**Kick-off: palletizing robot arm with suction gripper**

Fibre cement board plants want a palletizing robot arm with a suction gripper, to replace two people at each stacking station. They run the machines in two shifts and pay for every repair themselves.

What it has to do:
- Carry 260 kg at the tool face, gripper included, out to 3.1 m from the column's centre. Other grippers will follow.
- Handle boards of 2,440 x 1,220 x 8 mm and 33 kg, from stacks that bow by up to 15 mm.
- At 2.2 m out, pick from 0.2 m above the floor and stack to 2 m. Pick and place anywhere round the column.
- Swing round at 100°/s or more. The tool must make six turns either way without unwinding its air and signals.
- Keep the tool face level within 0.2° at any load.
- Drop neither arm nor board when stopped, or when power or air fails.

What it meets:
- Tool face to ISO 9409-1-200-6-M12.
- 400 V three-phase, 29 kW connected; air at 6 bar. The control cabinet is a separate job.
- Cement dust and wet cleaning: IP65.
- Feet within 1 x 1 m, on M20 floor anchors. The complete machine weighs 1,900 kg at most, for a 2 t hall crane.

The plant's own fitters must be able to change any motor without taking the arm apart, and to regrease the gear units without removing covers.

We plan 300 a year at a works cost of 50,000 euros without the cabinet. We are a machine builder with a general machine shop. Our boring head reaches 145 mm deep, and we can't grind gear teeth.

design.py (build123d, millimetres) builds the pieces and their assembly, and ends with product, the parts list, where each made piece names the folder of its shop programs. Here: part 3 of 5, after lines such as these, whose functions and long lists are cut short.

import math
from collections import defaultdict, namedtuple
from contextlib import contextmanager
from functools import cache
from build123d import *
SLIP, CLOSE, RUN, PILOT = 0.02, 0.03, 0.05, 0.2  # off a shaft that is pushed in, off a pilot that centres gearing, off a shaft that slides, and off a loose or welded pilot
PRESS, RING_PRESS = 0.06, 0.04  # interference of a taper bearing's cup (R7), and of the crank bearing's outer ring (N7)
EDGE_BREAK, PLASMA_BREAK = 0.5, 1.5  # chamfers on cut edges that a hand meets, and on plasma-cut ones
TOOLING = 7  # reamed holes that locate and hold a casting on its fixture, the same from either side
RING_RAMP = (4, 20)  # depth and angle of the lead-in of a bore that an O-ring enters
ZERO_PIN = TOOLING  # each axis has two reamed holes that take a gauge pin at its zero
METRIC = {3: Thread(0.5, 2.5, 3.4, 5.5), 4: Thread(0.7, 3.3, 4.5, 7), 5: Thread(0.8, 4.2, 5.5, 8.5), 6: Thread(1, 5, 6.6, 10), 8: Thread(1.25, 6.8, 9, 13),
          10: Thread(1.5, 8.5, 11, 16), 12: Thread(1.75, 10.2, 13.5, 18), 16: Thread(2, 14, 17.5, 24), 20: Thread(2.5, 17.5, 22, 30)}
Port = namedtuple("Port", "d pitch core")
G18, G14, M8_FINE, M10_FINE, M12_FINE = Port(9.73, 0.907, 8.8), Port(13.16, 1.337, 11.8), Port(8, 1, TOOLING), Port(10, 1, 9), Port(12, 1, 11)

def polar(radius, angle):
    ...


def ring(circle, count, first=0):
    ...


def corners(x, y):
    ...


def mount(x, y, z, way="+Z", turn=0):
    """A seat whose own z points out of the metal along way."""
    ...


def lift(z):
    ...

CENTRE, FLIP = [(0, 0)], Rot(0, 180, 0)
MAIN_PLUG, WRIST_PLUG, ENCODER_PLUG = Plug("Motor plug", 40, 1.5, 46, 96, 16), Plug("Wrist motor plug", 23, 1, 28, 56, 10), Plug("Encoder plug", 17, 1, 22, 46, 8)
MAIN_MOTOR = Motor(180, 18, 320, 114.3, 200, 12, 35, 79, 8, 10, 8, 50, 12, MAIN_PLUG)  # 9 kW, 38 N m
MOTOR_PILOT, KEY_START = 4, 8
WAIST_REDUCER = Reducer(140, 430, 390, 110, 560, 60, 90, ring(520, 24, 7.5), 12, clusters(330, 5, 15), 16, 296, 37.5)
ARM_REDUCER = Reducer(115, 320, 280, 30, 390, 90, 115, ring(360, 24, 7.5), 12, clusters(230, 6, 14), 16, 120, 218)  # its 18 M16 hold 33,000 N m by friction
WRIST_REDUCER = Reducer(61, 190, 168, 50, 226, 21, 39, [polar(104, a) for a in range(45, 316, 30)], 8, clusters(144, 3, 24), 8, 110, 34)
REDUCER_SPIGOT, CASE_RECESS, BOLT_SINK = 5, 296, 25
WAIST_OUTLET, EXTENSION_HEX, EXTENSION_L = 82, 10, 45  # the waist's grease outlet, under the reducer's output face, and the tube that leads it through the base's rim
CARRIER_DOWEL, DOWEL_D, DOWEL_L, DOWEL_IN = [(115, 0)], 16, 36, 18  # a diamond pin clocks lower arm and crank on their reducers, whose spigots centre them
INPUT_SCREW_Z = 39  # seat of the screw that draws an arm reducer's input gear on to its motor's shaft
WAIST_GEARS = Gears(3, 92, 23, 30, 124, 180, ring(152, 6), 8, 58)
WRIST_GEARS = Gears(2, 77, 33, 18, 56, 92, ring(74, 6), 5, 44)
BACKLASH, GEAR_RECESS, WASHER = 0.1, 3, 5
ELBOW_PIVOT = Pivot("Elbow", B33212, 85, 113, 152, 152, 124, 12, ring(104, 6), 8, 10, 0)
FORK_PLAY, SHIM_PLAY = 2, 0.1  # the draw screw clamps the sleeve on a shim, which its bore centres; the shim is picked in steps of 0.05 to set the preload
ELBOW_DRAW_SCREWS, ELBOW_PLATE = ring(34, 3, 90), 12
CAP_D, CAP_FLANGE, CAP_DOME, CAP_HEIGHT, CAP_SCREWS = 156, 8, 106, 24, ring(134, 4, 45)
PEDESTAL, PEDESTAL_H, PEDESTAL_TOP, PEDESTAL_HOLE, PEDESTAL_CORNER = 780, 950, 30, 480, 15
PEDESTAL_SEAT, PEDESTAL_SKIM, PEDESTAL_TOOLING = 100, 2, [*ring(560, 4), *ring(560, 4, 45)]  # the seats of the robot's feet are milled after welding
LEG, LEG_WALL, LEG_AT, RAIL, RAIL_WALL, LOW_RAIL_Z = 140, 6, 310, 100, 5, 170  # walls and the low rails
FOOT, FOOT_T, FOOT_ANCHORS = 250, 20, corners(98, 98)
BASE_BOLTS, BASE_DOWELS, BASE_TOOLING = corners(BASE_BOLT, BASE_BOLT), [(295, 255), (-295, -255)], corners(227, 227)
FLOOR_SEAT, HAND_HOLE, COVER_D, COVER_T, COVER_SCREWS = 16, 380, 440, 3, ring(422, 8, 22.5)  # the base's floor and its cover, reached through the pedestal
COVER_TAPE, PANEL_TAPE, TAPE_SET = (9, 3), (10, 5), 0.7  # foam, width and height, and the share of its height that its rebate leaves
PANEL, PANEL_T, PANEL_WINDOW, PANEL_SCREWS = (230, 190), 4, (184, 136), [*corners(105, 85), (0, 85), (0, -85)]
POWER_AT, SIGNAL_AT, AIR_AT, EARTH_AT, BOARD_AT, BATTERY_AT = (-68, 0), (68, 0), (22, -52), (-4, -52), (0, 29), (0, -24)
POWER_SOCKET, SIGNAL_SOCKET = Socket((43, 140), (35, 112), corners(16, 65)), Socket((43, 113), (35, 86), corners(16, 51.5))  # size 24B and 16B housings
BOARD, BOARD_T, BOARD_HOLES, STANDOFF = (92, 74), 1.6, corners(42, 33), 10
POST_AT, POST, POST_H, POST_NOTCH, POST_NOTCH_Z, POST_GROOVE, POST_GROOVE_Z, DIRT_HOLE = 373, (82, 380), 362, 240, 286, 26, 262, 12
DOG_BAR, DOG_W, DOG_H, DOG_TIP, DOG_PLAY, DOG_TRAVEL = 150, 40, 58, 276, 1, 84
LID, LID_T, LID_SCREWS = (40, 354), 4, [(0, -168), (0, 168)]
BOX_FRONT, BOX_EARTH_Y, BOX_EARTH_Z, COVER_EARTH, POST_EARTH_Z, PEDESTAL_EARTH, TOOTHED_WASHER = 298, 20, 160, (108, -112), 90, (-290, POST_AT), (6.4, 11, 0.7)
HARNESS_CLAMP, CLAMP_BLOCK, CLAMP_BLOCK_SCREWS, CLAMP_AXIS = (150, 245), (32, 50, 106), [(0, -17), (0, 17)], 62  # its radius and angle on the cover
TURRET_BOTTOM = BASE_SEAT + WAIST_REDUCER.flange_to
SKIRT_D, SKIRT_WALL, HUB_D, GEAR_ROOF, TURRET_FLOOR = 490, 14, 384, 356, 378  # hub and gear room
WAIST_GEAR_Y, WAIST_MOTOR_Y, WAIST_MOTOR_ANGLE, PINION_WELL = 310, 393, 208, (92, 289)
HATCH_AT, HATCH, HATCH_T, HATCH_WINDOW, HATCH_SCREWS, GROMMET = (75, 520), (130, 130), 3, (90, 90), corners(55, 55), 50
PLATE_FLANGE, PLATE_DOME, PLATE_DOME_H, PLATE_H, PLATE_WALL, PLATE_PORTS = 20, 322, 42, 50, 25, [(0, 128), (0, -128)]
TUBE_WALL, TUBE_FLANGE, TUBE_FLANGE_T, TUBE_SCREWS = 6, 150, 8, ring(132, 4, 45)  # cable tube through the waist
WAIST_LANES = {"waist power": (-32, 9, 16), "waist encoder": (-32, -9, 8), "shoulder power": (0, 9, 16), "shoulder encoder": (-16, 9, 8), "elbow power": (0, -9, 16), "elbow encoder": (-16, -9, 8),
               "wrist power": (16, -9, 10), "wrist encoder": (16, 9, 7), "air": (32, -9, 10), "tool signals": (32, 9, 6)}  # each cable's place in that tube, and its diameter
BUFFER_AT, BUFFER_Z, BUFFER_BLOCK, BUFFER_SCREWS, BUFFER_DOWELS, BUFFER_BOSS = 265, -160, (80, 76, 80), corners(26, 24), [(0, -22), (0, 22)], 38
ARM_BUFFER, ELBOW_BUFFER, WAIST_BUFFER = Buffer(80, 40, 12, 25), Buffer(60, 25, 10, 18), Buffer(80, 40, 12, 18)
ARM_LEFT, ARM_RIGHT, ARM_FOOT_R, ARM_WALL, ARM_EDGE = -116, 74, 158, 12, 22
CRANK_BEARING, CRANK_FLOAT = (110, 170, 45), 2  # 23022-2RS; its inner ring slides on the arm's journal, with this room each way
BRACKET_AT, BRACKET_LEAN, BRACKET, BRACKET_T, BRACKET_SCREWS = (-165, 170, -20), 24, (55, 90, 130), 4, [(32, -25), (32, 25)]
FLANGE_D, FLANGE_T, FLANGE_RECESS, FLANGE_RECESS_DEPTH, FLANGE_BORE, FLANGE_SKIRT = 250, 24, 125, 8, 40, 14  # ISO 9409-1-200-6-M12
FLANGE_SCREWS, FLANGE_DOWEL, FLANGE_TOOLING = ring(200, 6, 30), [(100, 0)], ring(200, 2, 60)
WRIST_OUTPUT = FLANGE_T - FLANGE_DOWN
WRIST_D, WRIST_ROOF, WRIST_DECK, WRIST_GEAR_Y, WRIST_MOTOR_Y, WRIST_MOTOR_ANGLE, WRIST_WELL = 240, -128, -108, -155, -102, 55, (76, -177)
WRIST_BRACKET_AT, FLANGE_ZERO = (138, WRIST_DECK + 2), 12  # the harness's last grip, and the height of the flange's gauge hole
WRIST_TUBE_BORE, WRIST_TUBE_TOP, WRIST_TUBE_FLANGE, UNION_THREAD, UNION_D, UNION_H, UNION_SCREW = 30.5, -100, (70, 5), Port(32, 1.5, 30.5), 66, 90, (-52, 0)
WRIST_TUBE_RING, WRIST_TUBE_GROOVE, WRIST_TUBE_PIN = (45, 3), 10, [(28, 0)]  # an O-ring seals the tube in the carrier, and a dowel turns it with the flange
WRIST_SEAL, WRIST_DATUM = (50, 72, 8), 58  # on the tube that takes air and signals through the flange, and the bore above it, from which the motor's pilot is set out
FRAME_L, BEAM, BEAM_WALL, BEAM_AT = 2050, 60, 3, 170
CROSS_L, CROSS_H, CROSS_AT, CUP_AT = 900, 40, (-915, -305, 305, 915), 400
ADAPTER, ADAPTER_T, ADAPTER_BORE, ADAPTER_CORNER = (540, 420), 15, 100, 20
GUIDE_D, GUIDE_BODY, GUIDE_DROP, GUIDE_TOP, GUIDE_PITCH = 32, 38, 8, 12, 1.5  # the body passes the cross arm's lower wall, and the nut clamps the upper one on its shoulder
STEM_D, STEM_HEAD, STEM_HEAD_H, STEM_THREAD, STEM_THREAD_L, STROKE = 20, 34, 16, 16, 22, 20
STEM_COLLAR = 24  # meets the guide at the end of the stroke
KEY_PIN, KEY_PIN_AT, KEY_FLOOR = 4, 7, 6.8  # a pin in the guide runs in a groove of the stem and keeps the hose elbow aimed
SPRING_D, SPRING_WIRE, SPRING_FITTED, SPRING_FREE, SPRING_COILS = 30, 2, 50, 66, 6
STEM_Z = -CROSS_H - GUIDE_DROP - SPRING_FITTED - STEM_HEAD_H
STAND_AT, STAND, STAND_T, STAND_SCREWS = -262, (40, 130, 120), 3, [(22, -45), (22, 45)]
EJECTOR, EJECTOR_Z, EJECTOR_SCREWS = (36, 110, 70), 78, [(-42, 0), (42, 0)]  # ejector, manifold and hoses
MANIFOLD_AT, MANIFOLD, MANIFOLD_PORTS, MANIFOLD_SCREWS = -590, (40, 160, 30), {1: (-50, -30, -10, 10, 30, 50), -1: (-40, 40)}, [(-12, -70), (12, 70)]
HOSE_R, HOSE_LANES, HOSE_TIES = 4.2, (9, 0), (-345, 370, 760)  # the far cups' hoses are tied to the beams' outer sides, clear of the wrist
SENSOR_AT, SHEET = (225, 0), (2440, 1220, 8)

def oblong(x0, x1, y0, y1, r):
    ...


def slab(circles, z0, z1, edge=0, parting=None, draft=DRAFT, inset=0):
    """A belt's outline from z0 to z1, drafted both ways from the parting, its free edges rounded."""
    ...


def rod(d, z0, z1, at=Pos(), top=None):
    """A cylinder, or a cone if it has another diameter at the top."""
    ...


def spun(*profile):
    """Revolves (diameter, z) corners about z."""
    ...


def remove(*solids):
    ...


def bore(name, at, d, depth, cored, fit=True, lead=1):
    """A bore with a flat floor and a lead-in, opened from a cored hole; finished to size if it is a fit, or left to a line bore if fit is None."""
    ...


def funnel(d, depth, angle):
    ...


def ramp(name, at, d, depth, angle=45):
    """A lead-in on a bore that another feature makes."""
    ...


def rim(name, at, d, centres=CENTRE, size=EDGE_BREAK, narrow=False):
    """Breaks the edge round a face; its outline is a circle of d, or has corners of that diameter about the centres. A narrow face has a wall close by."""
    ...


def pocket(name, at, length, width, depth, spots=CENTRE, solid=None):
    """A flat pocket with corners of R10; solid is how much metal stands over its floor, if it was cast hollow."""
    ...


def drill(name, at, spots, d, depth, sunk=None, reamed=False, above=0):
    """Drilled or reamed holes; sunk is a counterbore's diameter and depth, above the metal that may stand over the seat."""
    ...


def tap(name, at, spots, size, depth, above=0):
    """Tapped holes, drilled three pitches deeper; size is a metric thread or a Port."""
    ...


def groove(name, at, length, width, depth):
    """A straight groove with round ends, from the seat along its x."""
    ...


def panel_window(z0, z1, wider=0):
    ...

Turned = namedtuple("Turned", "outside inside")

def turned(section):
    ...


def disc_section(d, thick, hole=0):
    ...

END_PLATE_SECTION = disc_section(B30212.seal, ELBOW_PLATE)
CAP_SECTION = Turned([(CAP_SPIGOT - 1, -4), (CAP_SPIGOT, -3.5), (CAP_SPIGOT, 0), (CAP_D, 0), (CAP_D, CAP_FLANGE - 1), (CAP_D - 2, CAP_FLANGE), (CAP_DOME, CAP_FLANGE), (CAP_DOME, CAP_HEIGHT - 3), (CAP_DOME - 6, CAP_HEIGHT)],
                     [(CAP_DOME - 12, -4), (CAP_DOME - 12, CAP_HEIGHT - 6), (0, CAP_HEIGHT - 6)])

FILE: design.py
FLANGE_SECTION = Turned([(FLANGE_D - 4, 0), (FLANGE_D, 2), (FLANGE_D, FLANGE_T + FLANGE_SKIRT - 1), (FLANGE_D - 2, FLANGE_T + FLANGE_SKIRT)],
                        [(FLANGE_RECESS + 2, 0), (FLANGE_RECESS, 1), (FLANGE_RECESS, FLANGE_RECESS_DEPTH), (FLANGE_BORE, FLANGE_RECESS_DEPTH), (FLANGE_BORE, FLANGE_T - REDUCER_SPIGOT - WRIST_TUBE_FLANGE[1]),
                         (WRIST_REDUCER.spigot, FLANGE_T - REDUCER_SPIGOT - WRIST_TUBE_FLANGE[1]), (WRIST_REDUCER.spigot, FLANGE_T - 1), (WRIST_REDUCER.spigot + 2, FLANGE_T), (FLANGE_D - 16, FLANGE_T), (FLANGE_D - 16, FLANGE_T + FLANGE_SKIRT)])
CENTRING_SECTION = Turned([(ADAPTER_BORE - PILOT - 2, -ADAPTER_T + 1), (ADAPTER_BORE - PILOT, -ADAPTER_T + 2), (ADAPTER_BORE - PILOT, 0), (FLANGE_RECESS - 0.04, 0), (FLANGE_RECESS - 0.04, FLANGE_RECESS_DEPTH - 1.2), (FLANGE_RECESS - 2.04, FLANGE_RECESS_DEPTH - 0.2)],
                          [(80, -ADAPTER_T + 1), (80, FLANGE_RECESS_DEPTH - 0.2)])
WAIST_TUBE_L, TUBE_RING = TURRET_FLOOR + 1 - TURRET_BOTTOM + WAIST_REDUCER.length, (WAIST_REDUCER.bore - 5, 3)
WAIST_TUBE_SECTION = Turned([(TUBE_FLANGE - 1, -TUBE_FLANGE_T), (TUBE_FLANGE, 0.5 - TUBE_FLANGE_T), (TUBE_FLANGE, 0), (WAIST_REDUCER.bore - 0.1, 0), (WAIST_REDUCER.bore - 0.1, WAIST_TUBE_L - 2), (WAIST_REDUCER.bore - 2.1, WAIST_TUBE_L)],
                            [(WAIST_REDUCER.bore - 2 * TUBE_WALL, -TUBE_FLANGE_T), (WAIST_REDUCER.bore - 2 * TUBE_WALL, WAIST_TUBE_L)])
TUBE_GROOVES, TUBE_GROOVE_W = (10, WAIST_TUBE_L - 12), 4  # for the O-rings
WRIST_TUBE_L = WRIST_TUBE_TOP - WRIST_OUTPUT + REDUCER_SPIGOT
WRIST_TUBE_SECTION = Turned([(WRIST_TUBE_FLANGE[0], PILOT - WRIST_TUBE_FLANGE[1]), (WRIST_TUBE_FLANGE[0], 0), (WRIST_SEAL[0] - SLIP, 0), (WRIST_SEAL[0] - SLIP, WRIST_TUBE_L - 4), (WRIST_SEAL[0] - 3.6, WRIST_TUBE_L)],
                            [(WRIST_TUBE_BORE, PILOT - WRIST_TUBE_FLANGE[1]), (WRIST_TUBE_BORE, WRIST_TUBE_L)])
GUIDE_SECTION = Turned([(GUIDE_BODY - 1, -CROSS_H - GUIDE_DROP), (GUIDE_BODY, 0.5 - CROSS_H - GUIDE_DROP), (GUIDE_BODY, -BEAM_WALL), (GUIDE_D, -BEAM_WALL), (GUIDE_D, GUIDE_TOP - 1), (GUIDE_D - 2, GUIDE_TOP)],
                       [(STEM_D + 1, -CROSS_H - GUIDE_DROP), (STEM_D, 0.5 - CROSS_H - GUIDE_DROP), (STEM_D, GUIDE_TOP)])

STEM_TOP, STEM_STOP = GUIDE_TOP - STEM_Z + STEM_THREAD_L, STEM_HEAD_H + SPRING_FITTED - STROKE
STEM_SECTION = Turned([(STEM_HEAD - 2, 0), (STEM_HEAD, 1), (STEM_HEAD, STEM_HEAD_H), (STEM_COLLAR, STEM_HEAD_H), (STEM_COLLAR, STEM_STOP), (STEM_D - RUN, STEM_STOP), (STEM_D - RUN, STEM_TOP - STEM_THREAD_L - 0.5), (STEM_D - RUN - 1, STEM_TOP - STEM_THREAD_L), (STEM_THREAD, STEM_TOP - STEM_THREAD_L),
                       (STEM_THREAD, STEM_TOP - 1), (STEM_THREAD - 2, STEM_TOP)], [(G18.core, 0), (G18.core, STEM_TOP)])
STEM_RELIEF, GUIDE_RELIEF = (13.8, 3), 29.7  # under the threads: diameter and width, and diameter


def make_turned(section):
    with BuildPart() as piece:
        turned(section)
    return piece.part


def make_end_plate():
    with BuildPart() as plate:
        turned(END_PLATE_SECTION)
        drill("screw holes", lift(ELBOW_PLATE), ELBOW_DRAW_SCREWS, METRIC[ELBOW_PIVOT.draw].clear, ELBOW_PLATE + 1)
    return plate.part


def make_elbow_cap():
    with BuildPart() as cap:
        turned(CAP_SECTION)
        drill("screw holes", lift(CAP_FLANGE), CAP_SCREWS, METRIC[6].clear, CAP_FLANGE + 1)
        tap("grease nipple", lift(CAP_HEIGHT), CENTRE, M8_FINE, 8)
    return cap.part


def make_tool_flange():
    with BuildPart() as flange:
        turned(FLANGE_SECTION)
        tool_side = mount(0, 0, 0, "-Z")
        drill("carrier screws", tool_side, [(-x, y) for x, y in WRIST_REDUCER.carrier_screws], METRIC[8].clear, FLANGE_T + 1, sunk=(15, 9))
        drill("tooling holes", lift(FLANGE_T), FLANGE_TOOLING, TOOLING, FLANGE_T + 1)
        tap("tool screws", tool_side, FLANGE_SCREWS, 12, FLANGE_T + 4)
        drill("tool dowel", tool_side, [(-x, y) for x, y in FLANGE_DOWEL], 12, 16, reamed=True)
        drill("gauge hole", mount(0, FLANGE_D / 2, FLANGE_ZERO, "+Y"), CENTRE, ZERO_PIN, 12, reamed=True)
        drill("dowel of the tube", tool_side * lift(-FLANGE_RECESS_DEPTH), [(-x, y) for x, y in WRIST_TUBE_PIN], 4, 7, reamed=True)
    return flange.part


def make_waist_tube():
    with BuildPart() as tube:
        turned(WAIST_TUBE_SECTION)
        remove(*(rod(TUBE_FLANGE, z - TUBE_GROOVE_W / 2, z + TUBE_GROOVE_W / 2) - rod(TUBE_RING[0], 0, WAIST_TUBE_L) for z in TUBE_GROOVES))
        drill("screw holes", mount(0, 0, -TUBE_FLANGE_T, "-Z"), TUBE_SCREWS, METRIC[6].clear, TUBE_FLANGE_T + 0.5)
    return tube.part


def make_wrist_tube():
    with BuildPart() as tube:
        turned(WRIST_TUBE_SECTION)
        tap("rotary union", lift(WRIST_TUBE_L), CENTRE, UNION_THREAD, 18)
        remove(rod(WRIST_TUBE_FLANGE[0], WRIST_TUBE_GROOVE - TUBE_GROOVE_W / 2, WRIST_TUBE_GROOVE + TUBE_GROOVE_W / 2) - rod(WRIST_TUBE_RING[0], 0, WRIST_TUBE_L))
        drill("dowel hole", mount(0, 0, -WRIST_TUBE_FLANGE[1], "-Z"), [(-x, y) for x, y in WRIST_TUBE_PIN], 4.5, WRIST_TUBE_FLANGE[1] + 0.5)
    return tube.part


def make_stem():
    with BuildPart() as stem:
        turned(STEM_SECTION)
        shoulder = STEM_TOP - STEM_THREAD_L
        remove(rod(STEM_HEAD, shoulder, shoulder + STEM_RELIEF[1]) - rod(STEM_RELIEF[0], 0, STEM_TOP))
        tap("cup", mount(0, 0, 0, "-Z"), CENTRE, G14, 12)
        tap("hose fitting", lift(STEM_TOP), CENTRE, G18, 8)
        start = STEM_STOP + GUIDE_DROP / 2 - 1
        groove("key groove", mount(STEM_D / 2, 0, start, "+X", 180), shoulder + 1 - start, KEY_PIN + RUN, STEM_D / 2 - KEY_FLOOR)
    return stem.part


KEY_PIN_SEAT = mount(GUIDE_BODY / 2, 0, -CROSS_H - GUIDE_DROP / 2, "+X")


def make_guide():
    with BuildPart() as guide:
        turned(GUIDE_SECTION)
        remove(rod(GUIDE_BODY, -BEAM_WALL, 0) - rod(GUIDE_RELIEF, -BEAM_WALL, 0))
        drill("key pin", KEY_PIN_SEAT, CENTRE, KEY_PIN, (GUIDE_BODY - STEM_D) / 2 + 2, reamed=True)
    return guide.part


def make_spring():
    with BuildPart() as spring:
        with BuildSketch():
            Circle(SPRING_D / 2)
            Circle(SPRING_D / 2 - SPRING_WIRE, mode=Mode.SUBTRACT)
        extrude(amount=SPRING_FITTED)
    return spring.part


# ================================================================ gears
def tooth_gaps(module, teeth, z0, z1):
    """Involute gaps of 20 degrees; a tooth stands on +x."""
    pitch = module * teeth / 2
    base, root, tip = pitch * math.cos(math.radians(20)), pitch - 1.25 * module, pitch + module + 0.5
    roll = lambda r: math.degrees(math.sqrt(max(r / base, 1) ** 2 - 1) - math.acos(min(base / r, 1)))
    half = lambda r: 90 / teeth + math.degrees(BACKLASH / 2 / pitch) + roll(r) - roll(pitch)
    radii = [max(base, root) + (tip - max(base, root)) * k / 5 for k in range(6)]
    with BuildSketch(Plane.XY.offset(z0)) as gap:
        with BuildLine():
            for side in (1, -1):
                Spline(*[polar(r, side * half(r)) for r in radii])
            foot = [radii[0], root] if base > root else [root]
            Polyline(*[polar(r, half(r)) for r in foot], *[polar(r, -half(r)) for r in foot[::-1]])
            Line(polar(tip, half(tip)), polar(tip, -half(tip)))
        make_face()
    one = Solid.extrude(gap.sketch.face(), (0, 0, z1 - z0))
    return [Rot(0, 0, 360 * (k + 0.5) / teeth) * one for k in range(teeth)]


def wheel_section(gears):
    tip = gears.module * (gears.wheel + 2)
    return Turned([(tip - 1, 0), (tip, 0.5), (tip, gears.width - 0.5), (tip - 1, gears.width)], [(gears.pilot + 1, 0), (gears.pilot, 0.5), (gears.pilot, GEAR_RECESS), (gears.bore, GEAR_RECESS), (gears.bore, gears.width)])


def make_wheel(gears):
    with BuildPart() as wheel:
        turned(wheel_section(gears))
        drill("screw holes", lift(gears.width), gears.screws, METRIC[gears.screw].clear, gears.width)
        remove(*tooth_gaps(gears.module, gears.wheel, -1, gears.width + 1))
    return wheel.part


def pinion_section(gears, motor):
    """z = 0 is the toothed end, which stands 4 beyond the motor's shaft."""
    tip, width, length = gears.module * (gears.pinion + 2), gears.width + 4, motor.shaft_length - motor.collar + 4
    return Turned([(tip - 1, 0), (tip, 0.5), (tip, width - 0.5), (tip - 1, width), (gears.hub, width), (gears.hub, length - 1), (gears.hub - 2, length)], [(motor.shaft, 0), (motor.shaft, length - 1), (motor.shaft + 2, length)])


def keyway_top(motor):
    return motor.shaft / 2 + 0.4 * motor.key_height + 0.2


def make_pinion(gears, motor):
    section = pinion_section(gears, motor)
    with BuildPart() as pinion:
        turned(section)
        Box(keyway_top(motor), motor.key, section.outside[-1][1], align=(Align.MIN, Align.CENTER, Align.MIN), mode=Mode.SUBTRACT)
        remove(*tooth_gaps(gears.module, gears.pinion, -1, gears.width + 5))
    return pinion.part


def washer_section(motor):
    return disc_section(motor.shaft + 11, WASHER, METRIC[motor.end_screw].clear)


# ================================================================ milled and sheet pieces
def make_buffer_block():
    length, width, height = BUFFER_BLOCK
    with BuildPart() as block:
        Box(length, width, height, align=(Align.CENTER, Align.CENTER, Align.MIN))
        drill("screw holes", lift(height), BUFFER_SCREWS, METRIC[12].clear, height + 1, sunk=(20, 13))
        drill("dowel holes", mount(0, 0, 0, "-Z"), BUFFER_DOWELS, DOWEL_D, DOWEL_L - DOWEL_IN + 2, reamed=True)
        for side, way in ((1, "+Y"), (-1, "-Y")):
            tap("buffer", mount(0, side * width / 2, ARM_LEFT - 3 - BUFFER_Z, way), CENTRE, ARM_BUFFER.stud, ARM_BUFFER.stud_length + 3)
    return block.part


DOG_L, DOG_FOOT = POST_AT + POST_GROOVE / 2 - DOG_PLAY / 2 - DOG_TIP, POST_H - POST_GROOVE_Z - DOG_H - 1


def make_stop_dog():
    """Upside down: its bar lies along y and stands up at x = 0, and its nose points along x."""
    bar = POST_GROOVE - DOG_PLAY
    with BuildPart() as dog:
        with BuildSketch() as slide:
            RectangleRounded(bar, DOG_BAR, 10, align=(Align.MIN, Align.CENTER))
        extrude(amount=DOG_H + DOG_FOOT)
        with BuildSketch() as tee:
            add(slide.sketch)
            Rectangle(DOG_L, DOG_W, align=(Align.MIN, Align.CENTER))
            fillet(tee.vertices().sort_by_distance((bar, 0, 0))[:2], 10)
            fillet(tee.vertices().group_by(Axis.X)[-1], 6)
        extrude(amount=DOG_H)
        with BuildSketch(Plane.XZ) as side:
            Polygon((bar / 2, 0), (2 * bar, 0), (2 * bar, DOG_H), (bar, DOG_H), (bar, DOG_H + 10), (bar / 2, DOG_H + 10), align=None)
            fillet(side.vertices().sort_by_distance((bar, DOG_H, 0))[0], 6)
        extrude(amount=DOG_W / 2, both=True)
    return dog.part


def make_stop_lid():
    with BuildPart() as lid:
        with BuildSketch():
            RectangleRounded(*LID, 8)
            add(holes(LID_SCREWS, METRIC[6].clear), mode=Mode.SUBTRACT)
        extrude(amount=LID_T)
    return lid.part


def make_manifold():
    width, length, height = MANIFOLD
    with BuildPart() as manifold:
        Box(width, length, height, align=(Align.CENTER, Align.CENTER, Align.MIN))
        drill("gallery", mount(0, length / 2, height / 2, "+Y"), CENTRE, G14.core, length / 2 + MANIFOLD_PORTS[1][-1] + 6)
        tap("inlet", mount(0, length / 2, height / 2, "+Y"), CENTRE, G14, 11)
        for side, way in ((1, "+X"), (-1, "-X")):
            outlets = mount(side * width / 2, 0, height / 2, way)
            drill("outlets", outlets, [(0, y) for y in MANIFOLD_PORTS[side]], G18.core, width / 2 - 2)
            tap("outlets", outlets, [(0, y) for y in MANIFOLD_PORTS[side]], G18, 8)
        drill("screw holes", lift(height), MANIFOLD_SCREWS, METRIC[5].clear, height + 1)
    return manifold.part


def holes(spots, d):
    with BuildSketch() as sketch:
        with Locations(*spots):
            Circle(d / 2)
    return sketch.sketch


def make_pedestal_top():
    with BuildPart() as top:
        with BuildSketch():
            RectangleRounded(PEDESTAL, PEDESTAL, PEDESTAL_CORNER)
            Circle(PEDESTAL_HOLE / 2, mode=Mode.SUBTRACT)
        extrude(amount=PEDESTAL_TOP)
        for at in (lift(PEDESTAL_TOP), FLIP):
            rim("outline", at, 2 * PEDESTAL_CORNER, corners(PEDESTAL / 2 - PEDESTAL_CORNER, PEDESTAL / 2 - PEDESTAL_CORNER), PLASMA_BREAK)
            ramp("hand hole", at, PEDESTAL_HOLE, PLASMA_BREAK)
        seats = lift(PEDESTAL_TOP - PEDESTAL_SKIM)
        drill("tooling holes", lift(PEDESTAL_TOP), PEDESTAL_TOOLING, TOOLING, PEDESTAL_TOP + 1)
        pocket("seats of the robot's feet", lift(PEDESTAL_TOP), PEDESTAL_SEAT, PEDESTAL_SEAT, PEDESTAL_SKIM, BASE_BOLTS)
        tap("robot bolts", seats, BASE_BOLTS, 20, PEDESTAL_TOP + 5)
        tap("earth screw", lift(PEDESTAL_TOP), [PEDESTAL_EARTH], 6, 13)
        drill("robot dowels", seats, [(y, -x) for x, y in BASE_DOWELS], 12, 18, reamed=True)
    return top.part


def make_foot():
    with BuildPart() as foot:
        with BuildSketch():
            RectangleRounded(FOOT, FOOT, 15)
            add(holes(FOOT_ANCHORS, 22), mode=Mode.SUBTRACT)
        extrude(amount=FOOT_T)
    return foot.part


def box_tube(width, height, wall, length):
    """Rolled box section along x, about its middle."""
    with BuildSketch(Plane.YZ) as section:
        RectangleRounded(width, height, 2 * wall)
        RectangleRounded(width - 2 * wall, height - 2 * wall, wall, mode=Mode.SUBTRACT)
    extrude(section.sketch, length / 2, both=True)


TOP_PLATE_Z = PEDESTAL_H + PEDESTAL_SKIM - PEDESTAL_TOP
LEG_L, RAIL_L, TIE_L = TOP_PLATE_Z - FOOT_T, 2 * LEG_AT - LEG, 2 * BEAM_AT - BEAM


def make_leg():
    with BuildPart() as leg:
        box_tube(LEG, LEG, LEG_WALL, LEG_L)
        drill("vent", lift(LEG / 2), [(LEG_L / 2 - 150, 0)], 6, LEG_WALL + 1)
    return leg.part


def make_rail():
    with BuildPart() as rail:
        box_tube(RAIL, RAIL, RAIL_WALL, RAIL_L)
        drill("vent", mount(0, 0, -RAIL / 2, "-Z"), CENTRE, 6, RAIL_WALL + 1)
    return rail.part


def make_beam():
    with BuildPart() as tube:
        box_tube(BEAM, BEAM, BEAM_WALL, FRAME_L)
    return tube.part


def make_tie():
    with BuildPart() as tie:
        box_tube(BEAM, BEAM, BEAM_WALL, TIE_L)
        drill("manifold screws", lift(BEAM / 2), [(y, -x) for x, y in MANIFOLD_SCREWS], METRIC[5].clear, BEAM_WALL + 1)
        drill("way in for their nuts; it also vents the tube", mount(0, 0, -BEAM / 2, "-Z"), [(-y, -x) for x, y in MANIFOLD_SCREWS], 16, BEAM_WALL + 1)
    return tie.part


def make_cross_arm():
    with BuildPart() as arm:
        box_tube(BEAM, CROSS_H, BEAM_WALL, CROSS_L)
        for side, way, d in ((1, "+Z", GUIDE_D), (-1, "-Z", GUIDE_BODY)):
            drill("guides", mount(0, 0, side * CROSS_H / 2, way), [(-CUP_AT, 0), (CUP_AT, 0)], d + 0.5, BEAM_WALL + 1)
    return arm.part


ADAPTER_CABLE_HOLES, ADAPTER_TOOLING = [(-170, 0), (170, 0)], corners(200, 100)


def make_adapter():
    with BuildPart() as plate:
        with BuildSketch():
            RectangleRounded(*ADAPTER, ADAPTER_CORNER)
            add(holes(ADAPTER_CABLE_HOLES, 50), mode=Mode.SUBTRACT)
        extrude(amount=ADAPTER_T)
        top = lift(ADAPTER_T)
        for at in (top, FLIP):
            rim("outline", at, 2 * ADAPTER_CORNER, corners(*(size / 2 - ADAPTER_CORNER for size in ADAPTER)))
        drill("tooling holes", top, ADAPTER_TOOLING, TOOLING, ADAPTER_T + 1)
        bore("seat of the centring ring", top, ADAPTER_BORE, ADAPTER_T + 0.5, ADAPTER_BORE - 2)
        ramp("seat of the centring ring", FLIP, ADAPTER_BORE, EDGE_BREAK)
        drill("flange screws", top, FLANGE_SCREWS, METRIC[12].clear, ADAPTER_T + 1)
        drill("flange dowel", top, FLANGE_DOWEL, 12, ADAPTER_T + 1, reamed=True)
        tap("ejector stand", top, [(STAND_AT + x, y) for x, y in STAND_SCREWS], 6, ADAPTER_T + 2)
        tap("board sensor", top, [SENSOR_AT], Port(18, 1, 17), ADAPTER_T + 2)
    return plate.part


def angle_bracket(size, thick, foot_holes, wall_holes):
    """A sheet bent once: the foot lies on z = 0 toward +x, the wall stands on x = 0; holes are (x or z, y, diameter)."""
    foot, width, height = size
    with BuildPart() as bracket:
        with BuildSketch(Plane.XZ) as side:
            Polygon((0, 0), (foot, 0), (foot, thick), (thick, thick), (thick, height), (0, height), align=None)
            fillet(side.vertices().sort_by_distance((thick, thick, 0))[0], thick)
            fillet(side.vertices().sort_by_distance((0, 0, 0))[0], 2 * thick)
        extrude(amount=width / 2, both=True)
        fillet(bracket.edges().filter_by(Axis.X).group_by(Axis.Z)[-1] + bracket.edges().filter_by(Axis.Z).group_by(Axis.X)[-1], 10)
        remove(*(rod(d, -1, thick + 1, Pos(x, y)) for x, y, d in foot_holes), *(rod(d, -1, thick + 1, mount(0, y, z, "+X")) for z, y, d in wall_holes))
    return bracket.part


BRACKET_HOLES = [(x, y, METRIC[8].clear) for x, y in BRACKET_SCREWS], [(BRACKET[2] - 48, 0, GROMMET)]
STAND_HOLES = [(x, y, METRIC[6].clear) for x, y in STAND_SCREWS], [(EJECTOR_Z, y, METRIC[5].clear) for y, _ in EJECTOR_SCREWS]


def make_harness_bracket():
    return angle_bracket(BRACKET, BRACKET_T, *BRACKET_HOLES)


def make_ejector_stand():
    return angle_bracket(STAND, STAND_T, *STAND_HOLES)


def make_hatch():
    with BuildPart() as hatch:
        with BuildSketch():
            RectangleRounded(*HATCH, 10)
            Circle(GROMMET / 2, mode=Mode.SUBTRACT)
            add(holes(HATCH_SCREWS, METRIC[6].clear), mode=Mode.SUBTRACT)
        extrude(amount=HATCH_T)
    return hatch.part


CLAMP_AT = Rot(0, 0, HARNESS_CLAMP[1]) * Pos(HARNESS_CLAMP[0], 0, FLOOR_SEAT) * Rot(0, 0, 90)
CLAMP_COVER_SCREWS = [tuple((FLIP * CLAMP_AT * Pos(x, y)).position)[:2] for x, y in CLAMP_BLOCK_SCREWS]


def make_base_cover():
    with BuildPart() as cover:
        with BuildSketch():
            Circle(COVER_D / 2)
            add(holes([*COVER_SCREWS, *CLAMP_COVER_SCREWS, COVER_EARTH], METRIC[6].clear), mode=Mode.SUBTRACT)
        extrude(amount=COVER_T)
    return cover.part


def shifted(spots, by):
    return [(x + by[0], y + by[1]) for x, y in spots]


BATTERY, BATTERY_LUG, BATTERY_SCREWS = (60, 26, 24), 2, [(-25, 0), (25, 0)]


def make_panel():
    with BuildPart() as panel:
        with BuildSketch():
            RectangleRounded(*PANEL, 8)
            for at, socket in ((POWER_AT, POWER_SOCKET), (SIGNAL_AT, SIGNAL_SOCKET)):
                with Locations(at):
                    RectangleRounded(*socket.cut, 3, mode=Mode.SUBTRACT)
            for spots, d in ((PANEL_SCREWS, METRIC[6].clear), ([AIR_AT], 16.5), ([EARTH_AT], METRIC[6].clear)):
                add(holes(spots, d), mode=Mode.SUBTRACT)
        extrude(amount=PANEL_T)
        top = lift(PANEL_T)
        tap("sockets", top, shifted(POWER_SOCKET.screws, POWER_AT) + shifted(SIGNAL_SOCKET.screws, SIGNAL_AT), 4, PANEL_T + 2)
        tap("battery holder", top, shifted(BATTERY_SCREWS, BATTERY_AT), 4, PANEL_T + 2)
        tap("board standoffs", top, shifted(BOARD_HOLES, BOARD_AT), 3, PANEL_T + 2)
    return panel.part


def make_brake_board():
    with BuildPart() as board:
        with BuildSketch():
            Rectangle(*BOARD)
            add(holes(BOARD_HOLES, 3.2), mode=Mode.SUBTRACT)
        extrude(amount=BOARD_T)
    return board.part


# ================================================================ bought: reducers; z = 0 is the output face
def hoop(inner, outer, z0, z1):
    return spun((inner, z0), (outer, z0), (outer, z1), (inner, z1))


def reducer_zones(unit):
    """Along z: the front bearing, the two discs and the back bearing; and the bearings' depth across."""
    return [round(share * unit.length) for share in (0.2, 0.34, 0.51, 0.68, 0.82)], round(0.04 * unit.carrier)


def posts(unit, z0, z1, grow=0):
    """The carrier's three posts, which pass through the discs."""
    step, d = len(unit.carrier_screws) // 3, METRIC[unit.carrier_screw].clear + 0.4 * unit.carrier_screw + 2 * grow
    rows = [unit.carrier_screws[k * step:(k + 1) * step] for k in range(3)]
    r = math.hypot(*unit.carrier_screws[0])
    with BuildSketch(Plane.XY.offset(z0)) as sketch:
        for row in rows:
            SlotArc(Edge.make_three_point_arc(row[0], Vector(row[0]).add(Vector(row[-1])).normalized() * r, row[-1]), d)
    return [Solid.extrude(f, (0, 0, z1 - z0)) for f in sketch.sketch.faces()]


def eccentrics(unit):
    """Where the three eccentric shafts stand, and their diameter."""
    inner, outer = (unit.bore + 14) * (unit is not ARM_REDUCER) or 80, unit.carrier - reducer_zones(unit)[1]
    return ring((inner + outer) / 2, 3), round(0.2 * (outer - inner))


def o_ring_seat(unit):
    """The groove that seals the gear room: its mean diameter, its face, the way into the metal, and the ring's cord."""
    cord = 2 if unit is WRIST_REDUCER else 3
    return {WAIST_REDUCER.ratio: (unit.spigot + 8, 0, 1, cord), ARM_REDUCER.ratio: (unit.body + 4, unit.length, -1, cord), WRIST_REDUCER.ratio: (unit.body + 5, unit.flange_to, -1, cord)}[unit.ratio]


def o_ring_groove(unit):
    mean, z, way, cord = o_ring_seat(unit)
    return hoop(mean - 1.4 * cord, mean + 1.4 * cord, *sorted((z, z + way * 0.8 * cord)))


def grease_outlet(unit):
    """In the case, on the side of the discs away from the nipple."""
    a, b, *_ = reducer_zones(unit)[0]
    if unit is WAIST_REDUCER:
        return mount(unit.flange / 2 - 0.5, 0, WAIST_OUTLET, "+X")
    return mount(0, 0.5 - unit.body / 2, a, "-Y") if unit is ARM_REDUCER else mount(0.5 - unit.flange / 2, 0, b + 6, "-X")


def grease_ways(unit):
    """Holes between the eccentrics that lead the grease through a hollow reducer, and their diameter."""
    return {WAIST_REDUCER.ratio: (ring(240, 3, 60), 16), WRIST_REDUCER.ratio: (ring(100, 3, 60), 8)}.get(unit.ratio, ([], 0))


def grease_port(unit, depth):
    return [rod(d, z0, z1, grease_outlet(unit)) for d, z0, z1 in ((EXTENSION_HEX + 3, 0, 1), (M8_FINE.d, -10, 0), (M8_FINE.core, -depth, 0))]


def make_reducer_case(unit):
    """An arm reducer's case has play in the turret, and settles in line with the crank bearing before it is bolted."""
    (_, b, _, d, _), deep = reducer_zones(unit)
    room, start, pilot = unit.carrier + 0.2, round(0.06 * unit.length), unit.body - (PILOT if unit is ARM_REDUCER else CLOSE)
    with BuildPart() as case:
        add([spun((room, start), (unit.body - 2, start), (pilot, start + 1), (pilot, unit.length - 1), (unit.body - 2, unit.length), (room, unit.length)), hoop(unit.body - 10, unit.flange, unit.flange_from, unit.flange_to)])
        add(hoop(room - deep, room + 1, b + 0.1, d - 0.1))  # the ring of pins
        remove(o_ring_groove(unit), *(rod(METRIC[unit.case_screw].clear, 0, unit.length, Pos(x, y)) for x, y in unit.case_screws))
        if unit is ARM_REDUCER:
            remove(rod(CASE_RECESS, unit.length - REDUCER_SPIGOT - 1, unit.length))
        if unit is WAIST_REDUCER:
            remove(hoop(unit.body - 3, unit.body + 2, unit.flange_from / 2, unit.flange_from / 2 + 2))  # the seam of the seal's ring
        remove(*grease_port(unit, 96 if unit is WAIST_REDUCER else 36))
    return case.part


def make_reducer_carrier(unit):
    (a, b, _, d, e), deep = reducer_zones(unit)
    back, seat = unit.length - 8 * (unit is ARM_REDUCER), unit.carrier - 2 * deep
    spots, shaft = eccentrics(unit)
    hole = unit.bore + 0.2 if unit is ARM_REDUCER else input_sleeve(unit)[0] + 0.2
    with BuildPart() as carrier:
        add(spun((0, -REDUCER_SPIGOT), (unit.spigot - 2, -REDUCER_SPIGOT), (unit.spigot - CLOSE, 1 - REDUCER_SPIGOT), (unit.spigot - CLOSE, 0), (unit.carrier, 0), (unit.carrier, a), (seat, a), (seat, b), (0, b)))
        add([spun((0, d), (seat, d), (seat, e), (unit.carrier, e), (unit.carrier, back), (0, back)), *posts(unit, b, d)])
        remove(*(rod(shaft, b - 8, d + 8, Pos(x, y)) for x, y in spots))
        if unit is ARM_REDUCER:
            remove(rod(hole, INPUT_SCREW_Z - 14, back), rod(60, d, back), *(rod(DOWEL_D + SLIP, 0, DOWEL_L - DOWEL_IN + 2, Pos(x, y)) for x, y in CARRIER_DOWEL))
        else:
            z0, z1 = input_sleeve(unit)[1]
            remove(rod(unit.bore, -REDUCER_SPIGOT, back), rod(hole, z0, z1), rod(hole + 8, *((z1 - 4.2, z1) if unit is WAIST_REDUCER else (z0, z0 + 4.2))))
            remove((lift(back) if unit is WAIST_REDUCER else lift(-REDUCER_SPIGOT) * FLIP) * funnel(unit.bore, *RING_RAMP))
            ways, wide = grease_ways(unit)
            remove(*(rod(wide, *((-REDUCER_SPIGOT, b) if unit is WAIST_REDUCER else (d, back)), Pos(x, y)) for x, y in ways[::2]))
        for x, y in unit.carrier_screws:
            if unit is WRIST_REDUCER:
                remove(rod(unit.carrier_screw, 0, 17, Pos(x, y)))
            else:
                remove(rod(METRIC[unit.carrier_screw].clear, 0, back, Pos(x, y)), rod(METRIC[unit.carrier_screw].head + 2, unit.length - BOLT_SINK, back, Pos(x, y)))
        if unit is WAIST_REDUCER:
            remove(o_ring_groove(unit), *(rod(6, back - 14, back, Pos(x, y)) for x, y in TUBE_SCREWS))
    return carrier.part


def input_sleeve(unit):
    """A hollow reducer's input: its diameter, the span of its room in the carrier, and where its flange begins and ends."""
    (_, b, _, d, _), _ = reducer_zones(unit)
    if unit is WAIST_REDUCER:
        return unit.bore + 14, (-REDUCER_SPIGOT, d + 6), (-REDUCER_SPIGOT - 1, TURRET_BOTTOM - WAIST_GEAR_Y - GEAR_RECESS)
    return unit.bore + 10, (b - 6, unit.length), (unit.length + 1, WRIST_GEAR_Y + GEAR_RECESS - WRIST_OUTPUT)


def make_reducer_input(unit):
    with BuildPart() as gear:
        if unit is ARM_REDUCER:
            face_z = unit.length + PLATE_H
            top, floor = face_z - MAIN_MOTOR.collar, face_z - MAIN_MOTOR.shaft_length - 2
            add(spun((0, reducer_zones(unit)[0][1] - 5.9), (unit.bore, reducer_zones(unit)[0][1] - 5.9), (unit.bore, floor - 8), (58, floor - 8), (58, top), (MAIN_MOTOR.shaft + 2, top), (MAIN_MOTOR.shaft, top - 1), (MAIN_MOTOR.shaft, floor), (0, floor)))
            with Locations((0, 0, floor)):
                Box(keyway_top(MAIN_MOTOR), MAIN_MOTOR.key, top - floor, align=(Align.MIN, Align.CENTER, Align.MIN), mode=Mode.SUBTRACT)
            remove(rod(METRIC[MAIN_MOTOR.end_screw].clear, 0, floor), rod(METRIC[MAIN_MOTOR.end_screw].head + 1, 0, INPUT_SCREW_Z))
        else:
            gears = WAIST_GEARS if unit is WAIST_REDUCER else WRIST_GEARS
            d, (z0, z1), (start, end) = input_sleeve(unit)
            far = z1 - 0.1 if unit is WAIST_REDUCER else z0 + 0.1
            add([hoop(unit.bore + 2, d, *sorted((far, end))), hoop(unit.bore + 2, gears.pilot - SLIP, *sorted((start, end))), hoop(d - 1, d + 8, *sorted((far, far + math.copysign(4, end - far))))])
            remove(*(rod(gears.screw, *sorted((end, end + math.copysign(min(16, abs(start - end)), start - end))), Pos(x, y)) for x, y in gears.screws))
    return gear.part


def make_reducer_disc(unit):
    (_, b, c, _, _), deep = reducer_zones(unit)
    spots, shaft = eccentrics(unit)
    with BuildPart() as disc:
        add(hoop(60 if unit is ARM_REDUCER else input_sleeve(unit)[0] + 2, unit.carrier - deep - 0.4, 0, min(c - b, reducer_zones(unit)[0][3] - c) - 1))
        remove(*posts(unit, -1, c, 0.8), *(rod(1.4 * shaft, -1, c, Pos(x, y)) for x, y in spots), *(rod(grease_ways(unit)[1], -1, c, Pos(x, y)) for x, y in grease_ways(unit)[0]))
    return disc.part


def make_reducer_eccentric(unit):
    (_, b, _, d, _), _ = reducer_zones(unit)
    shaft = eccentrics(unit)[1]
    with BuildPart() as crank:
        add([rod(shaft, b - 8, d + 8), rod(1.4 * shaft, b, d)])
    return crank.part


def make_reducer_bearing(unit):
    (a, b, *_), deep = reducer_zones(unit)
    with BuildPart() as bearing:
        add(hoop(unit.carrier - 2 * deep, unit.carrier + 0.1, 0, b - a))
    return bearing.part


# ================================================================ bought: servo motors; z = 0 is the mounting face, the shaft points to -z
def motor_zones(motor):
    """Along z: where the front bearing, the winding, the back bearing, the brake and the encoder begin and end."""
    return [round(share * motor.length) for share in (0.02, 0.07, 0.11, 0.6, 0.64, 0.69, 0.72, 0.85, 0.88, 0.96)]


def motor_sockets(motor):
    """The power and encoder sockets: each one's plug, and its mouth, which looks toward the flange."""
    return [(plug, mount(side * 0.14 * motor.square, -motor.square / 2 - plug.outer / 2 - 6, 0.72 * motor.length, "-Z")) for side, plug in ((1, motor.plug), (-1, ENCODER_PLUG))]

def make_motor_frame(motor):
    z, size = motor_zones(motor), motor.square
    with BuildPart() as frame:
        with BuildSketch() as flange:
            Rectangle(size, size)
            chamfer(flange.vertices(), 0.04 * size)
            add(holes(ring(motor.circle, 4, 45), METRIC[motor.screw].clear), mode=Mode.SUBTRACT)
        extrude(amount=motor.flange)
        with BuildSketch(Plane.XY.offset(motor.flange)) as body:
            Rectangle(size - 2, size - 2)
            chamfer(body.vertices(), 0.31 * size)
            with PolarLocations(size / 2, 4):
                with Locations((0, -0.07 * size), (0, 0.07 * size)):
                    Rectangle(8, 5, mode=Mode.SUBTRACT)  # cooling grooves
        extrude(amount=z[6] - motor.flange)
        with BuildSketch(Plane.XY.offset(z[6])) as cover:
            Rectangle(size, size)
            chamfer(cover.vertices(), 0.31 * size)
        extrude(amount=motor.length - z[6])
        chamfer(frame.faces().sort_by(Axis.Z)[-1].edges(), 4)
        add(spun((0, -MOTOR_PILOT), (motor.pilot - 1, -MOTOR_PILOT), (motor.pilot - 0.03, 0.5 - MOTOR_PILOT), (motor.pilot - 0.03, 0), (0, 0)))
        for plug, at in motor_sockets(motor):
            back = plug.d + 21
            add([rod(plug.d, -8, 0, at), rod(plug.d + 3, -back, -8, at), at * Solid.make_box(plug.d, plug.outer / 2 + 17, plug.d + 5, Plane((-plug.d / 2, 0, 2 - back)))])
        journal, seat, winding, back = motor.shaft + 10.2, 2 * motor.shaft + 10, 0.86 * size, 0.7 * size
        remove(spun((0, -MOTOR_PILOT), (journal, -MOTOR_PILOT), (journal, z[0]), (seat, z[0]), (seat, z[1]), (journal + 6, z[1]), (journal + 6, z[2] - 3), (winding, z[2] - 3), (winding, z[3] + 3), (journal + 6, z[3] + 3),
                    (journal + 6, z[4]), (seat, z[4]), (seat, z[4] + z[1] - z[0]), (journal, z[4] + z[1] - z[0]), (journal, z[6]), (back + 2, z[6]), (back + 2, z[9] + 2), (0, z[9] + 2)))
        remove(hoop(motor.pilot + 2, motor.pilot + 7.6, 0, 1.6))  # for the O-ring
    return frame.part


def make_motor_stator(motor):
    z = motor_zones(motor)
    with BuildPart() as stator:
        add([hoop(0.52 * motor.square, 0.86 * motor.square, z[2] + 14, z[3] - 14), hoop(0.55 * motor.square, 0.76 * motor.square, z[2], z[3])])
    return stator.part


def key_slot(motor):
    """The key's outline, in the plane of its bed on the shaft."""
    bed = Plane((motor.shaft / 2 - 0.6 * motor.key_height, 0, KEY_START + motor.key_length / 2 - motor.shaft_length), (0, 0, 1), (1, 0, 0))
    with BuildSketch(bed) as outline:
        SlotOverall(motor.key_length, motor.key)
    return outline.sketch


def make_motor_rotor(motor):
    z, journal, end = motor_zones(motor), motor.shaft + 10, -motor.shaft_length
    with BuildPart() as rotor:
        add(spun((0, end), (motor.shaft - 2, end), (motor.shaft - SLIP / 2, end + 1), (motor.shaft - SLIP / 2, -motor.collar), (journal, -motor.collar), (journal, z[2] + 14), (0.52 * motor.square - 2, z[2] + 14),
                 (0.52 * motor.square - 2, z[3] - 14), (journal, z[3] - 14), (journal, z[7]), (12, z[7]), (12, z[9] - 4), (0, z[9] - 4)))
        extrude(key_slot(motor), motor.key_height, mode=Mode.SUBTRACT)
        remove(rod(motor.end_screw, end, end + 2.2 * motor.end_screw))
    return rotor.part


def make_motor_key(motor):
    with BuildPart() as key:
        extrude(key_slot(motor), motor.key_height)
    return key.part


def make_motor_bearing(motor):
    z = motor_zones(motor)
    with BuildPart() as bearing:
        add(hoop(motor.shaft + 10.06, 2 * motor.shaft + 10, 0, z[1] - z[0]))
    return bearing.part


def make_motor_brake(motor):
    z, outer = motor_zones(motor), 0.7 * motor.square
    with BuildPart() as brake:
        add(hoop(motor.shaft + 10.1, outer, z[6], z[7]))
        remove(hoop(outer - 14, outer, z[7] - 10, z[7] - 5))  # the friction disc, between armature and end plate
    return brake.part


def make_motor_encoder(motor):
    z = motor_zones(motor)
    with BuildPart() as encoder:
        add([hoop(12.1, 58, z[8], z[9]), hoop(motor.shaft + 14, 66, z[7], z[8])])
    return encoder.part


def make_motor_plug(plug):
    """A coupling nut, the body, and a gland that closes on the cable."""
    d, body, length, entry = plug.d, plug.outer - 3, plug.length, plug.cable + 0.2
    with BuildPart() as housing:
        add(spun((d, -7), (plug.outer, -7), (plug.outer, length / 4), (body, length / 4), (body, length - 10), (plug.cable + 6, length), (entry, length), (entry, length - 16), (0, length - 16), (0, 0), (d, 0)))
    return housing.part


# ================================================================ bought: bearings, seals, fasteners
def raceway(bearing, z):
    return 0.28 * bearing.bore + 0.72 * bearing.outer + 0.45 * z


def make_cup(bearing):
    """z = 0 is its back, which lies on the eye's shoulder."""
    with BuildPart() as cup:
        add(spun((raceway(bearing, 0) - 2, 0), (bearing.outer - 1, 0), (bearing.outer, 0.5), (bearing.outer, bearing.cup), (raceway(bearing, bearing.cup) - 2, bearing.cup)))
    return cup.part


def make_cone(bearing):
    """The inner ring with its rollers and cage."""
    rib, top = bearing.bore + 0.42 * (bearing.outer - bearing.bore), 0.8 * bearing.width
    with BuildPart() as cone:
        add(spun((bearing.bore, 0), (rib - 3, 0), (rib - 3, 1.5), (raceway(bearing, 1.5) - 2.08, 1.5), (raceway(bearing, top) - 2.08, top), (rib, top + 1), (rib, bearing.width), (bearing.bore + 1, bearing.width), (bearing.bore, bearing.width - 0.5)))
    return cone.part


def make_seal(d, outer, width):
    """z = 0 is its closed back."""
    with BuildPart() as seal:
        add(spun((d + 3, 0), (outer - 1, 0), (outer, 0.8), (outer, width), (outer - 3, width), (outer - 3, 2), (d + 5, 2), (d + 5, width - 0.5), (d + 3, width - 0.5), (d, 0.72 * width), (d + 3, 2)))
    return seal.part


def make_crank_ring(outer_ring):
    """A ring of the sealed spherical roller bearing; the rollers and seals are drawn with the inner one."""
    d, outer, width = CRANK_BEARING
    with BuildPart() as race:
        if outer_ring:
            add(spun((outer - 18, 0), (outer - 4, 0), (outer, 2), (outer, width - 2), (outer - 4, width), (outer - 18, width), (outer - 18, width - 4), (outer - 12, width / 2), (outer - 18, 4)))
        else:
            add(spun((d + 4, 0), (d + 14, 0), (d + 14, 1), (outer - 18.1, 1), (outer - 18.1, 4), (outer - 12.1, width / 2), (outer - 18.1, width - 4), (outer - 18.1, width - 1), (d + 14, width - 1), (d + 14, width), (d + 4, width), (d, width - 2), (d, 2)))
    return race.part


def make_o_ring(bore_d, cord):
    with BuildPart() as o_ring:
        Torus((bore_d + cord) / 2, cord / 2)
    return o_ring.part


def hexagon(across, z0, z1):
    return Solid.extrude(Face(Wire.make_polygon([(*polar(across / math.sqrt(3), 60 * k), z0) for k in range(6)])), (0, 0, z1 - z0))


def make_screw(d, length):
    head = METRIC[d].head
    with BuildPart() as screw:
        add(spun((0, -length), (d - 1.2, -length), (d, 0.6 - length), (d, 0), (head, 0), (head, 0.9 * d), (head - 0.18 * d, d), (0, d)))
        remove(hexagon({3: 2.5, 4: 3, 5: 4, 6: 5, 8: 6, 10: 8, 12: 10, 16: 14, 20: 17}[d], 0.45 * d, d))
    return screw.part


def make_nut(d, across, height):
    with BuildPart() as nut:
        add(hexagon(across, 0, height))
        remove(rod(d, 0, height))
    return nut.part


def make_lock_nut(d, across, height, top):
    with BuildPart() as nut:
        add([hexagon(across, 0, height), rod(0.94 * across, height, top, top=0.8 * across)])
        remove(rod(d, 0, top))
    return nut.part


def make_serrated_nut():
    with BuildPart() as nut:
        add([hexagon(10, 0, 6), rod(14.2, 0, 1.1)])
        remove(rod(6, 0, 6))
    return nut.part


RING_TERMINAL_HOLE = 6.4  # hole in the ring
RING_TERMINAL_B = 12  # ring's outer diameter
RING_TERMINAL_T = 1  # ring thickness
RING_TERMINAL_F = 13  # from the stud's axis to the sleeve
RING_TERMINAL_H = 13.5  # sleeve length
RING_TERMINAL_BARREL = 5.6  # barrel's outer diameter; its bore is BARREL - 2 T
RING_TERMINAL_BARRELL = 6.2  # barrel length
RING_TERMINAL_SLEEVE = 6.7  # sleeve diameter before crimping


def make_ring_terminal_terminal():
    with BuildPart() as terminal:
        with BuildSketch():
            Circle(RING_TERMINAL_B / 2)
            with Locations((RING_TERMINAL_F / 2 - 0.1, 0)):
                Rectangle(RING_TERMINAL_F - 0.2, 0.85 * RING_TERMINAL_BARREL)  # the neck, which runs into the barrel
            Circle(RING_TERMINAL_HOLE / 2, mode=Mode.SUBTRACT)
        extrude(amount=RING_TERMINAL_T)
        with BuildSketch(Plane.YZ.offset(RING_TERMINAL_F - 0.8)):
            with Locations((0, RING_TERMINAL_BARREL / 2)):
                Circle(RING_TERMINAL_BARREL / 2)
                Circle(RING_TERMINAL_BARREL / 2 - RING_TERMINAL_T, mode=Mode.SUBTRACT)
        extrude(amount=RING_TERMINAL_BARRELL)
    return terminal.part


def make_ring_terminal_sleeve():
    with BuildPart() as sleeve:
        with BuildSketch(Plane.YZ.offset(RING_TERMINAL_F)):
            with Locations((0, RING_TERMINAL_BARREL / 2)):
                Circle(RING_TERMINAL_SLEEVE / 2)
                Circle(RING_TERMINAL_BARREL / 2 + 0.03, mode=Mode.SUBTRACT)
        extrude(amount=RING_TERMINAL_H)
        fillet(sleeve.edges().filter_by(GeomType.CIRCLE).group_by(Axis.X)[-1].sort_by(SortBy.RADIUS)[-1], 0.2)
    return sleeve.part


def make_washer(d, outer, thick):
    with BuildPart() as washer:
        add(hoop(d, outer, 0, thick))
    return washer.part


def make_dowel(d, length):
    with BuildPart() as dowel:
        add(spun((0, 0), (0.8 * d, 0), (d, 0.1 * d), (d, length - 0.1 * d), (0.8 * d, length), (0, length)))
    return dowel.part


def make_diamond_pin(d, length):
    """Its upper half is relieved along x, so that it locates only across the line to the round dowel or spigot."""
    with BuildPart() as pin:
        add([make_dowel(d, length), spun((0, 0), (0.8 * d, 0), (d + RING_PRESS, 0.1 * d), (d + RING_PRESS, length / 2), (0, length / 2))])
        with BuildSketch(Plane.XY.offset(length / 2)):
            Circle(d)
            Polygon(*[(x * d, y * d) for x, y in ((0.35, 0), (0.12, 0.5), (-0.12, 0.5), (-0.35, 0), (-0.12, -0.5), (0.12, -0.5))], align=None, mode=Mode.SUBTRACT)
        extrude(amount=length / 2, mode=Mode.SUBTRACT)
    return pin.part


def make_shim(bearing):
    bore_d, outer, thick = bearing.shim
    return make_washer(bore_d, outer - SHIM_PLAY, thick)


def make_standoff():
    with BuildPart() as standoff:
        add([hexagon(5.5, 0, STANDOFF), rod(3, -PANEL_T, 0)])
        remove(rod(3, STANDOFF - 7, STANDOFF))
    return standoff.part


GREASE_NIPPLE_DEEP = 5.5  # length of the thread
GREASE_NIPPLE_BODY = 3  # height of the hexagon
GREASE_NIPPLE_ANGLE = 0  # the head's lean from the thread's axis
GREASE_NIPPLE_Z = 3  # height at which the head's axis leaves the thread's
GREASE_NIPPLE_OUT = 0  # along the head's axis to its foot
GREASE_NIPPLE_HEAD = 6.5  # diameter of the head's bead, which the coupler grips


def make_grease_nipple(port):
    lean = math.radians(GREASE_NIPPLE_ANGLE)
    along = (math.sin(lean), 0, math.cos(lean))
    with BuildPart() as nipple:
        Cylinder(port.d / 2, GREASE_NIPPLE_DEEP, align=(Align.CENTER, Align.CENTER, Align.MAX))
        chamfer(nipple.edges().group_by(Axis.Z)[0], 0.6)
        with BuildSketch():
            RegularPolygon((port.d + 1) / 2, 6, major_radius=False, rotation=30)  # a flat faces +x
        extrude(amount=GREASE_NIPPLE_BODY)
        with BuildSketch(Plane(origin=(0, 0, GREASE_NIPPLE_Z), x_dir=(along[2], 0, -along[0]), z_dir=(0, -1, 0))):  # half the head
            f = GREASE_NIPPLE_OUT
            Polygon((0, 0), (3, 0), (3, f), (2.45, f + 1.4), (2.45, f + 2.8), (GREASE_NIPPLE_HEAD / 2, f + 3.8), (GREASE_NIPPLE_HEAD / 2, f + 4.9), (1.6, f + 7.5), (0, f + 7.5), align=None)
        revolve(axis=Axis((0, 0, GREASE_NIPPLE_Z), along))
        with Locations(Plane(origin=(0, 0, GREASE_NIPPLE_Z), x_dir=(along[2], 0, -along[0]), z_dir=along).offset(GREASE_NIPPLE_OUT + 7.5)):
            Cylinder(1, 1, mode=Mode.SUBTRACT)
            with Locations((0, 0, -0.9)):
                Sphere(0.9)  # the ball that closes it
        with Locations((0, 0, -GREASE_NIPPLE_DEEP)):
            Cylinder(1.25, GREASE_NIPPLE_DEEP + GREASE_NIPPLE_Z, align=(Align.CENTER, Align.CENTER, Align.MIN), mode=Mode.SUBTRACT)
    return nipple.part


def make_drain_plug():
    """It seals in its taper thread, and stands flush."""
    with BuildPart() as plug:
        add(rod(M8_FINE.d, -8, 0))
        remove(hexagon(4, -4, 0))
    return plug.part


def make_grease_extension():
    with BuildPart() as tube:
        add([rod(M8_FINE.d, -7, 0), hexagon(EXTENSION_HEX, 0, EXTENSION_L)])
        remove(rod(5, -7, EXTENSION_L), rod(M8_FINE.d, EXTENSION_L - 10, EXTENSION_L))
    return tube.part


def make_buffer(size):
    """Polyurethane on a steel plate with a stud."""
    with BuildPart() as buffer:
        add(rod(size.d, 0, size.height))
        fillet(buffer.edges().sort_by(Axis.Z)[-1], 6)
        add(rod(size.stud, -size.stud_length, 0))
    return buffer.part


def make_cover_tape():
    with BuildPart() as tape:
        add(hoop(HAND_HOLE + 1, HAND_HOLE + 1 + 2 * COVER_TAPE[0], 0, COVER_TAPE[1]))
    return tape.part


def make_panel_tape():
    with BuildPart() as tape:
        add(panel_window(-PANEL_TAPE[1], 0, PANEL_TAPE[0] + 0.5))
        remove(panel_window(-PANEL_TAPE[1], 0, 0.5))
    return tape.part


def make_harness_seal():
    """It shuts the top of the waist's tube and grips each cable; its slits are left out."""
    bore_d = WAIST_REDUCER.bore - 2 * TUBE_WALL
    with BuildPart() as seal:
        add(spun((0, -20), (bore_d - 2, -20), (bore_d, -18), (bore_d, 0), (bore_d + 18, 0), (bore_d + 18, 3), (0, 3)))
        remove(*(rod(d + 0.1, -20, 3, Pos(u, v)) for u, v, d in WAIST_LANES.values()))
    return seal.part


def make_harness_clamp():
    """A split block that grips each cable, the bundle on edge and along x; its seam is left out."""
    length, width, height = CLAMP_BLOCK
    with BuildPart() as block:
        add(slab(oblong(-length / 2, length / 2, -width / 2, width / 2, 4), 0, height, draft=0))
        remove(*(rod(d + 0.1, -length, length, mount(0, v, CLAMP_AXIS - u, "+X")) for u, v, d in WAIST_LANES.values()))
        remove(*(rod(6, 0, 11, Pos(x, y)) for x, y in CLAMP_BLOCK_SCREWS))
    return block.part


def make_cable_tie(hoses):
    """Round a beam and the hoses that lie against it; y looks outward."""
    r = 2 * BEAM_WALL
    a, b, c, d = oblong(-BEAM / 2, BEAM / 2, -BEAM / 2, BEAM / 2, r)
    way = [a, b, *((x, BEAM / 2 + HOSE_R, HOSE_R) for x in HOSE_LANES[-hoses:]), c, d]
    with BuildPart() as tie:
        add([slab(way, -2.4, 2.4, draft=0, inset=-1.3), slab(oblong(-BEAM / 2 - 6, -BEAM / 2, 0, 7, 1), -4, 4, draft=0)])
        remove(slab(way, -4, 4, draft=0))
    return tie.part


def make_grommet(thick, hole=GROMMET, grips=False):
    """One that grips is slit, and closes on the arm's bundle."""
    bore_d = CLAMP_D if grips else hole - 8
    with BuildPart() as grommet:
        add(spun((bore_d, -3), (hole + 8, -3), (hole + 8, 0), (hole, 0), (hole, thick), (hole + 8, thick), (hole + 8, thick + 3), (bore_d, thick + 3)))
    return grommet.part


CLAMP_D = 21  # diameter of the cable, pipe or hose that it holds
CLAMP_W = 15  # width of the steel band
CLAMP_T = 1  # thickness of the band
CLAMP_LINER = 1.8  # thickness of the rubber under the band
CLAMP_BEND = 1.5  # inner radius of the upper leg's bend
CLAMP_HOLE = 6.4  # screw hole
CLAMP_HX = 20  # from the bundle's axis to the screw
CLAMP_END = 27.5  # from the bundle's axis to the legs' end
CLAMP_RUN = 7  # straight rubber on the lower leg
CLAMP_ARC = 295  # how far the rubber goes round the loop
CLAMP_WIDE = 17.4  # width over the rubber


def make_clamp_band():
    r, b = CLAMP_D / 2 + CLAMP_LINER + CLAMP_T / 2, CLAMP_BEND + CLAMP_T / 2  # to the middle of the band: the loop, the upper leg's bend
    zl, zu = r + CLAMP_T / 2, 1.5 * CLAMP_T + 0.2
    fall = math.asin((zl - zu - b) / (r + b))
    xb = (r + b) * math.cos(fall)
    deg = math.degrees(fall)
    with BuildPart() as band:
        with BuildLine(Plane.XZ) as path:
            Line((CLAMP_END, CLAMP_T / 2), (0, CLAMP_T / 2))
            CenterArc((0, zl), r, -90, -270 - deg)
            CenterArc((xb, zu + b), b, 180 - deg, 90 + deg)
            Line((xb, zu), (CLAMP_END, zu))
        with BuildSketch(Plane(origin=(CLAMP_END, 0, CLAMP_T / 2), x_dir=(0, 1, 0), z_dir=(-1, 0, 0))):
            Rectangle(CLAMP_W, CLAMP_T)
        sweep(path=path.line)
        with Locations((CLAMP_HX, 0)):
            Cylinder(CLAMP_HOLE / 2, 10, mode=Mode.SUBTRACT)
        fillet(band.edges().filter_by(Axis.Z).group_by(Axis.X)[-1], 0.4 * CLAMP_W)  # the legs' rounded ends
    return band.part
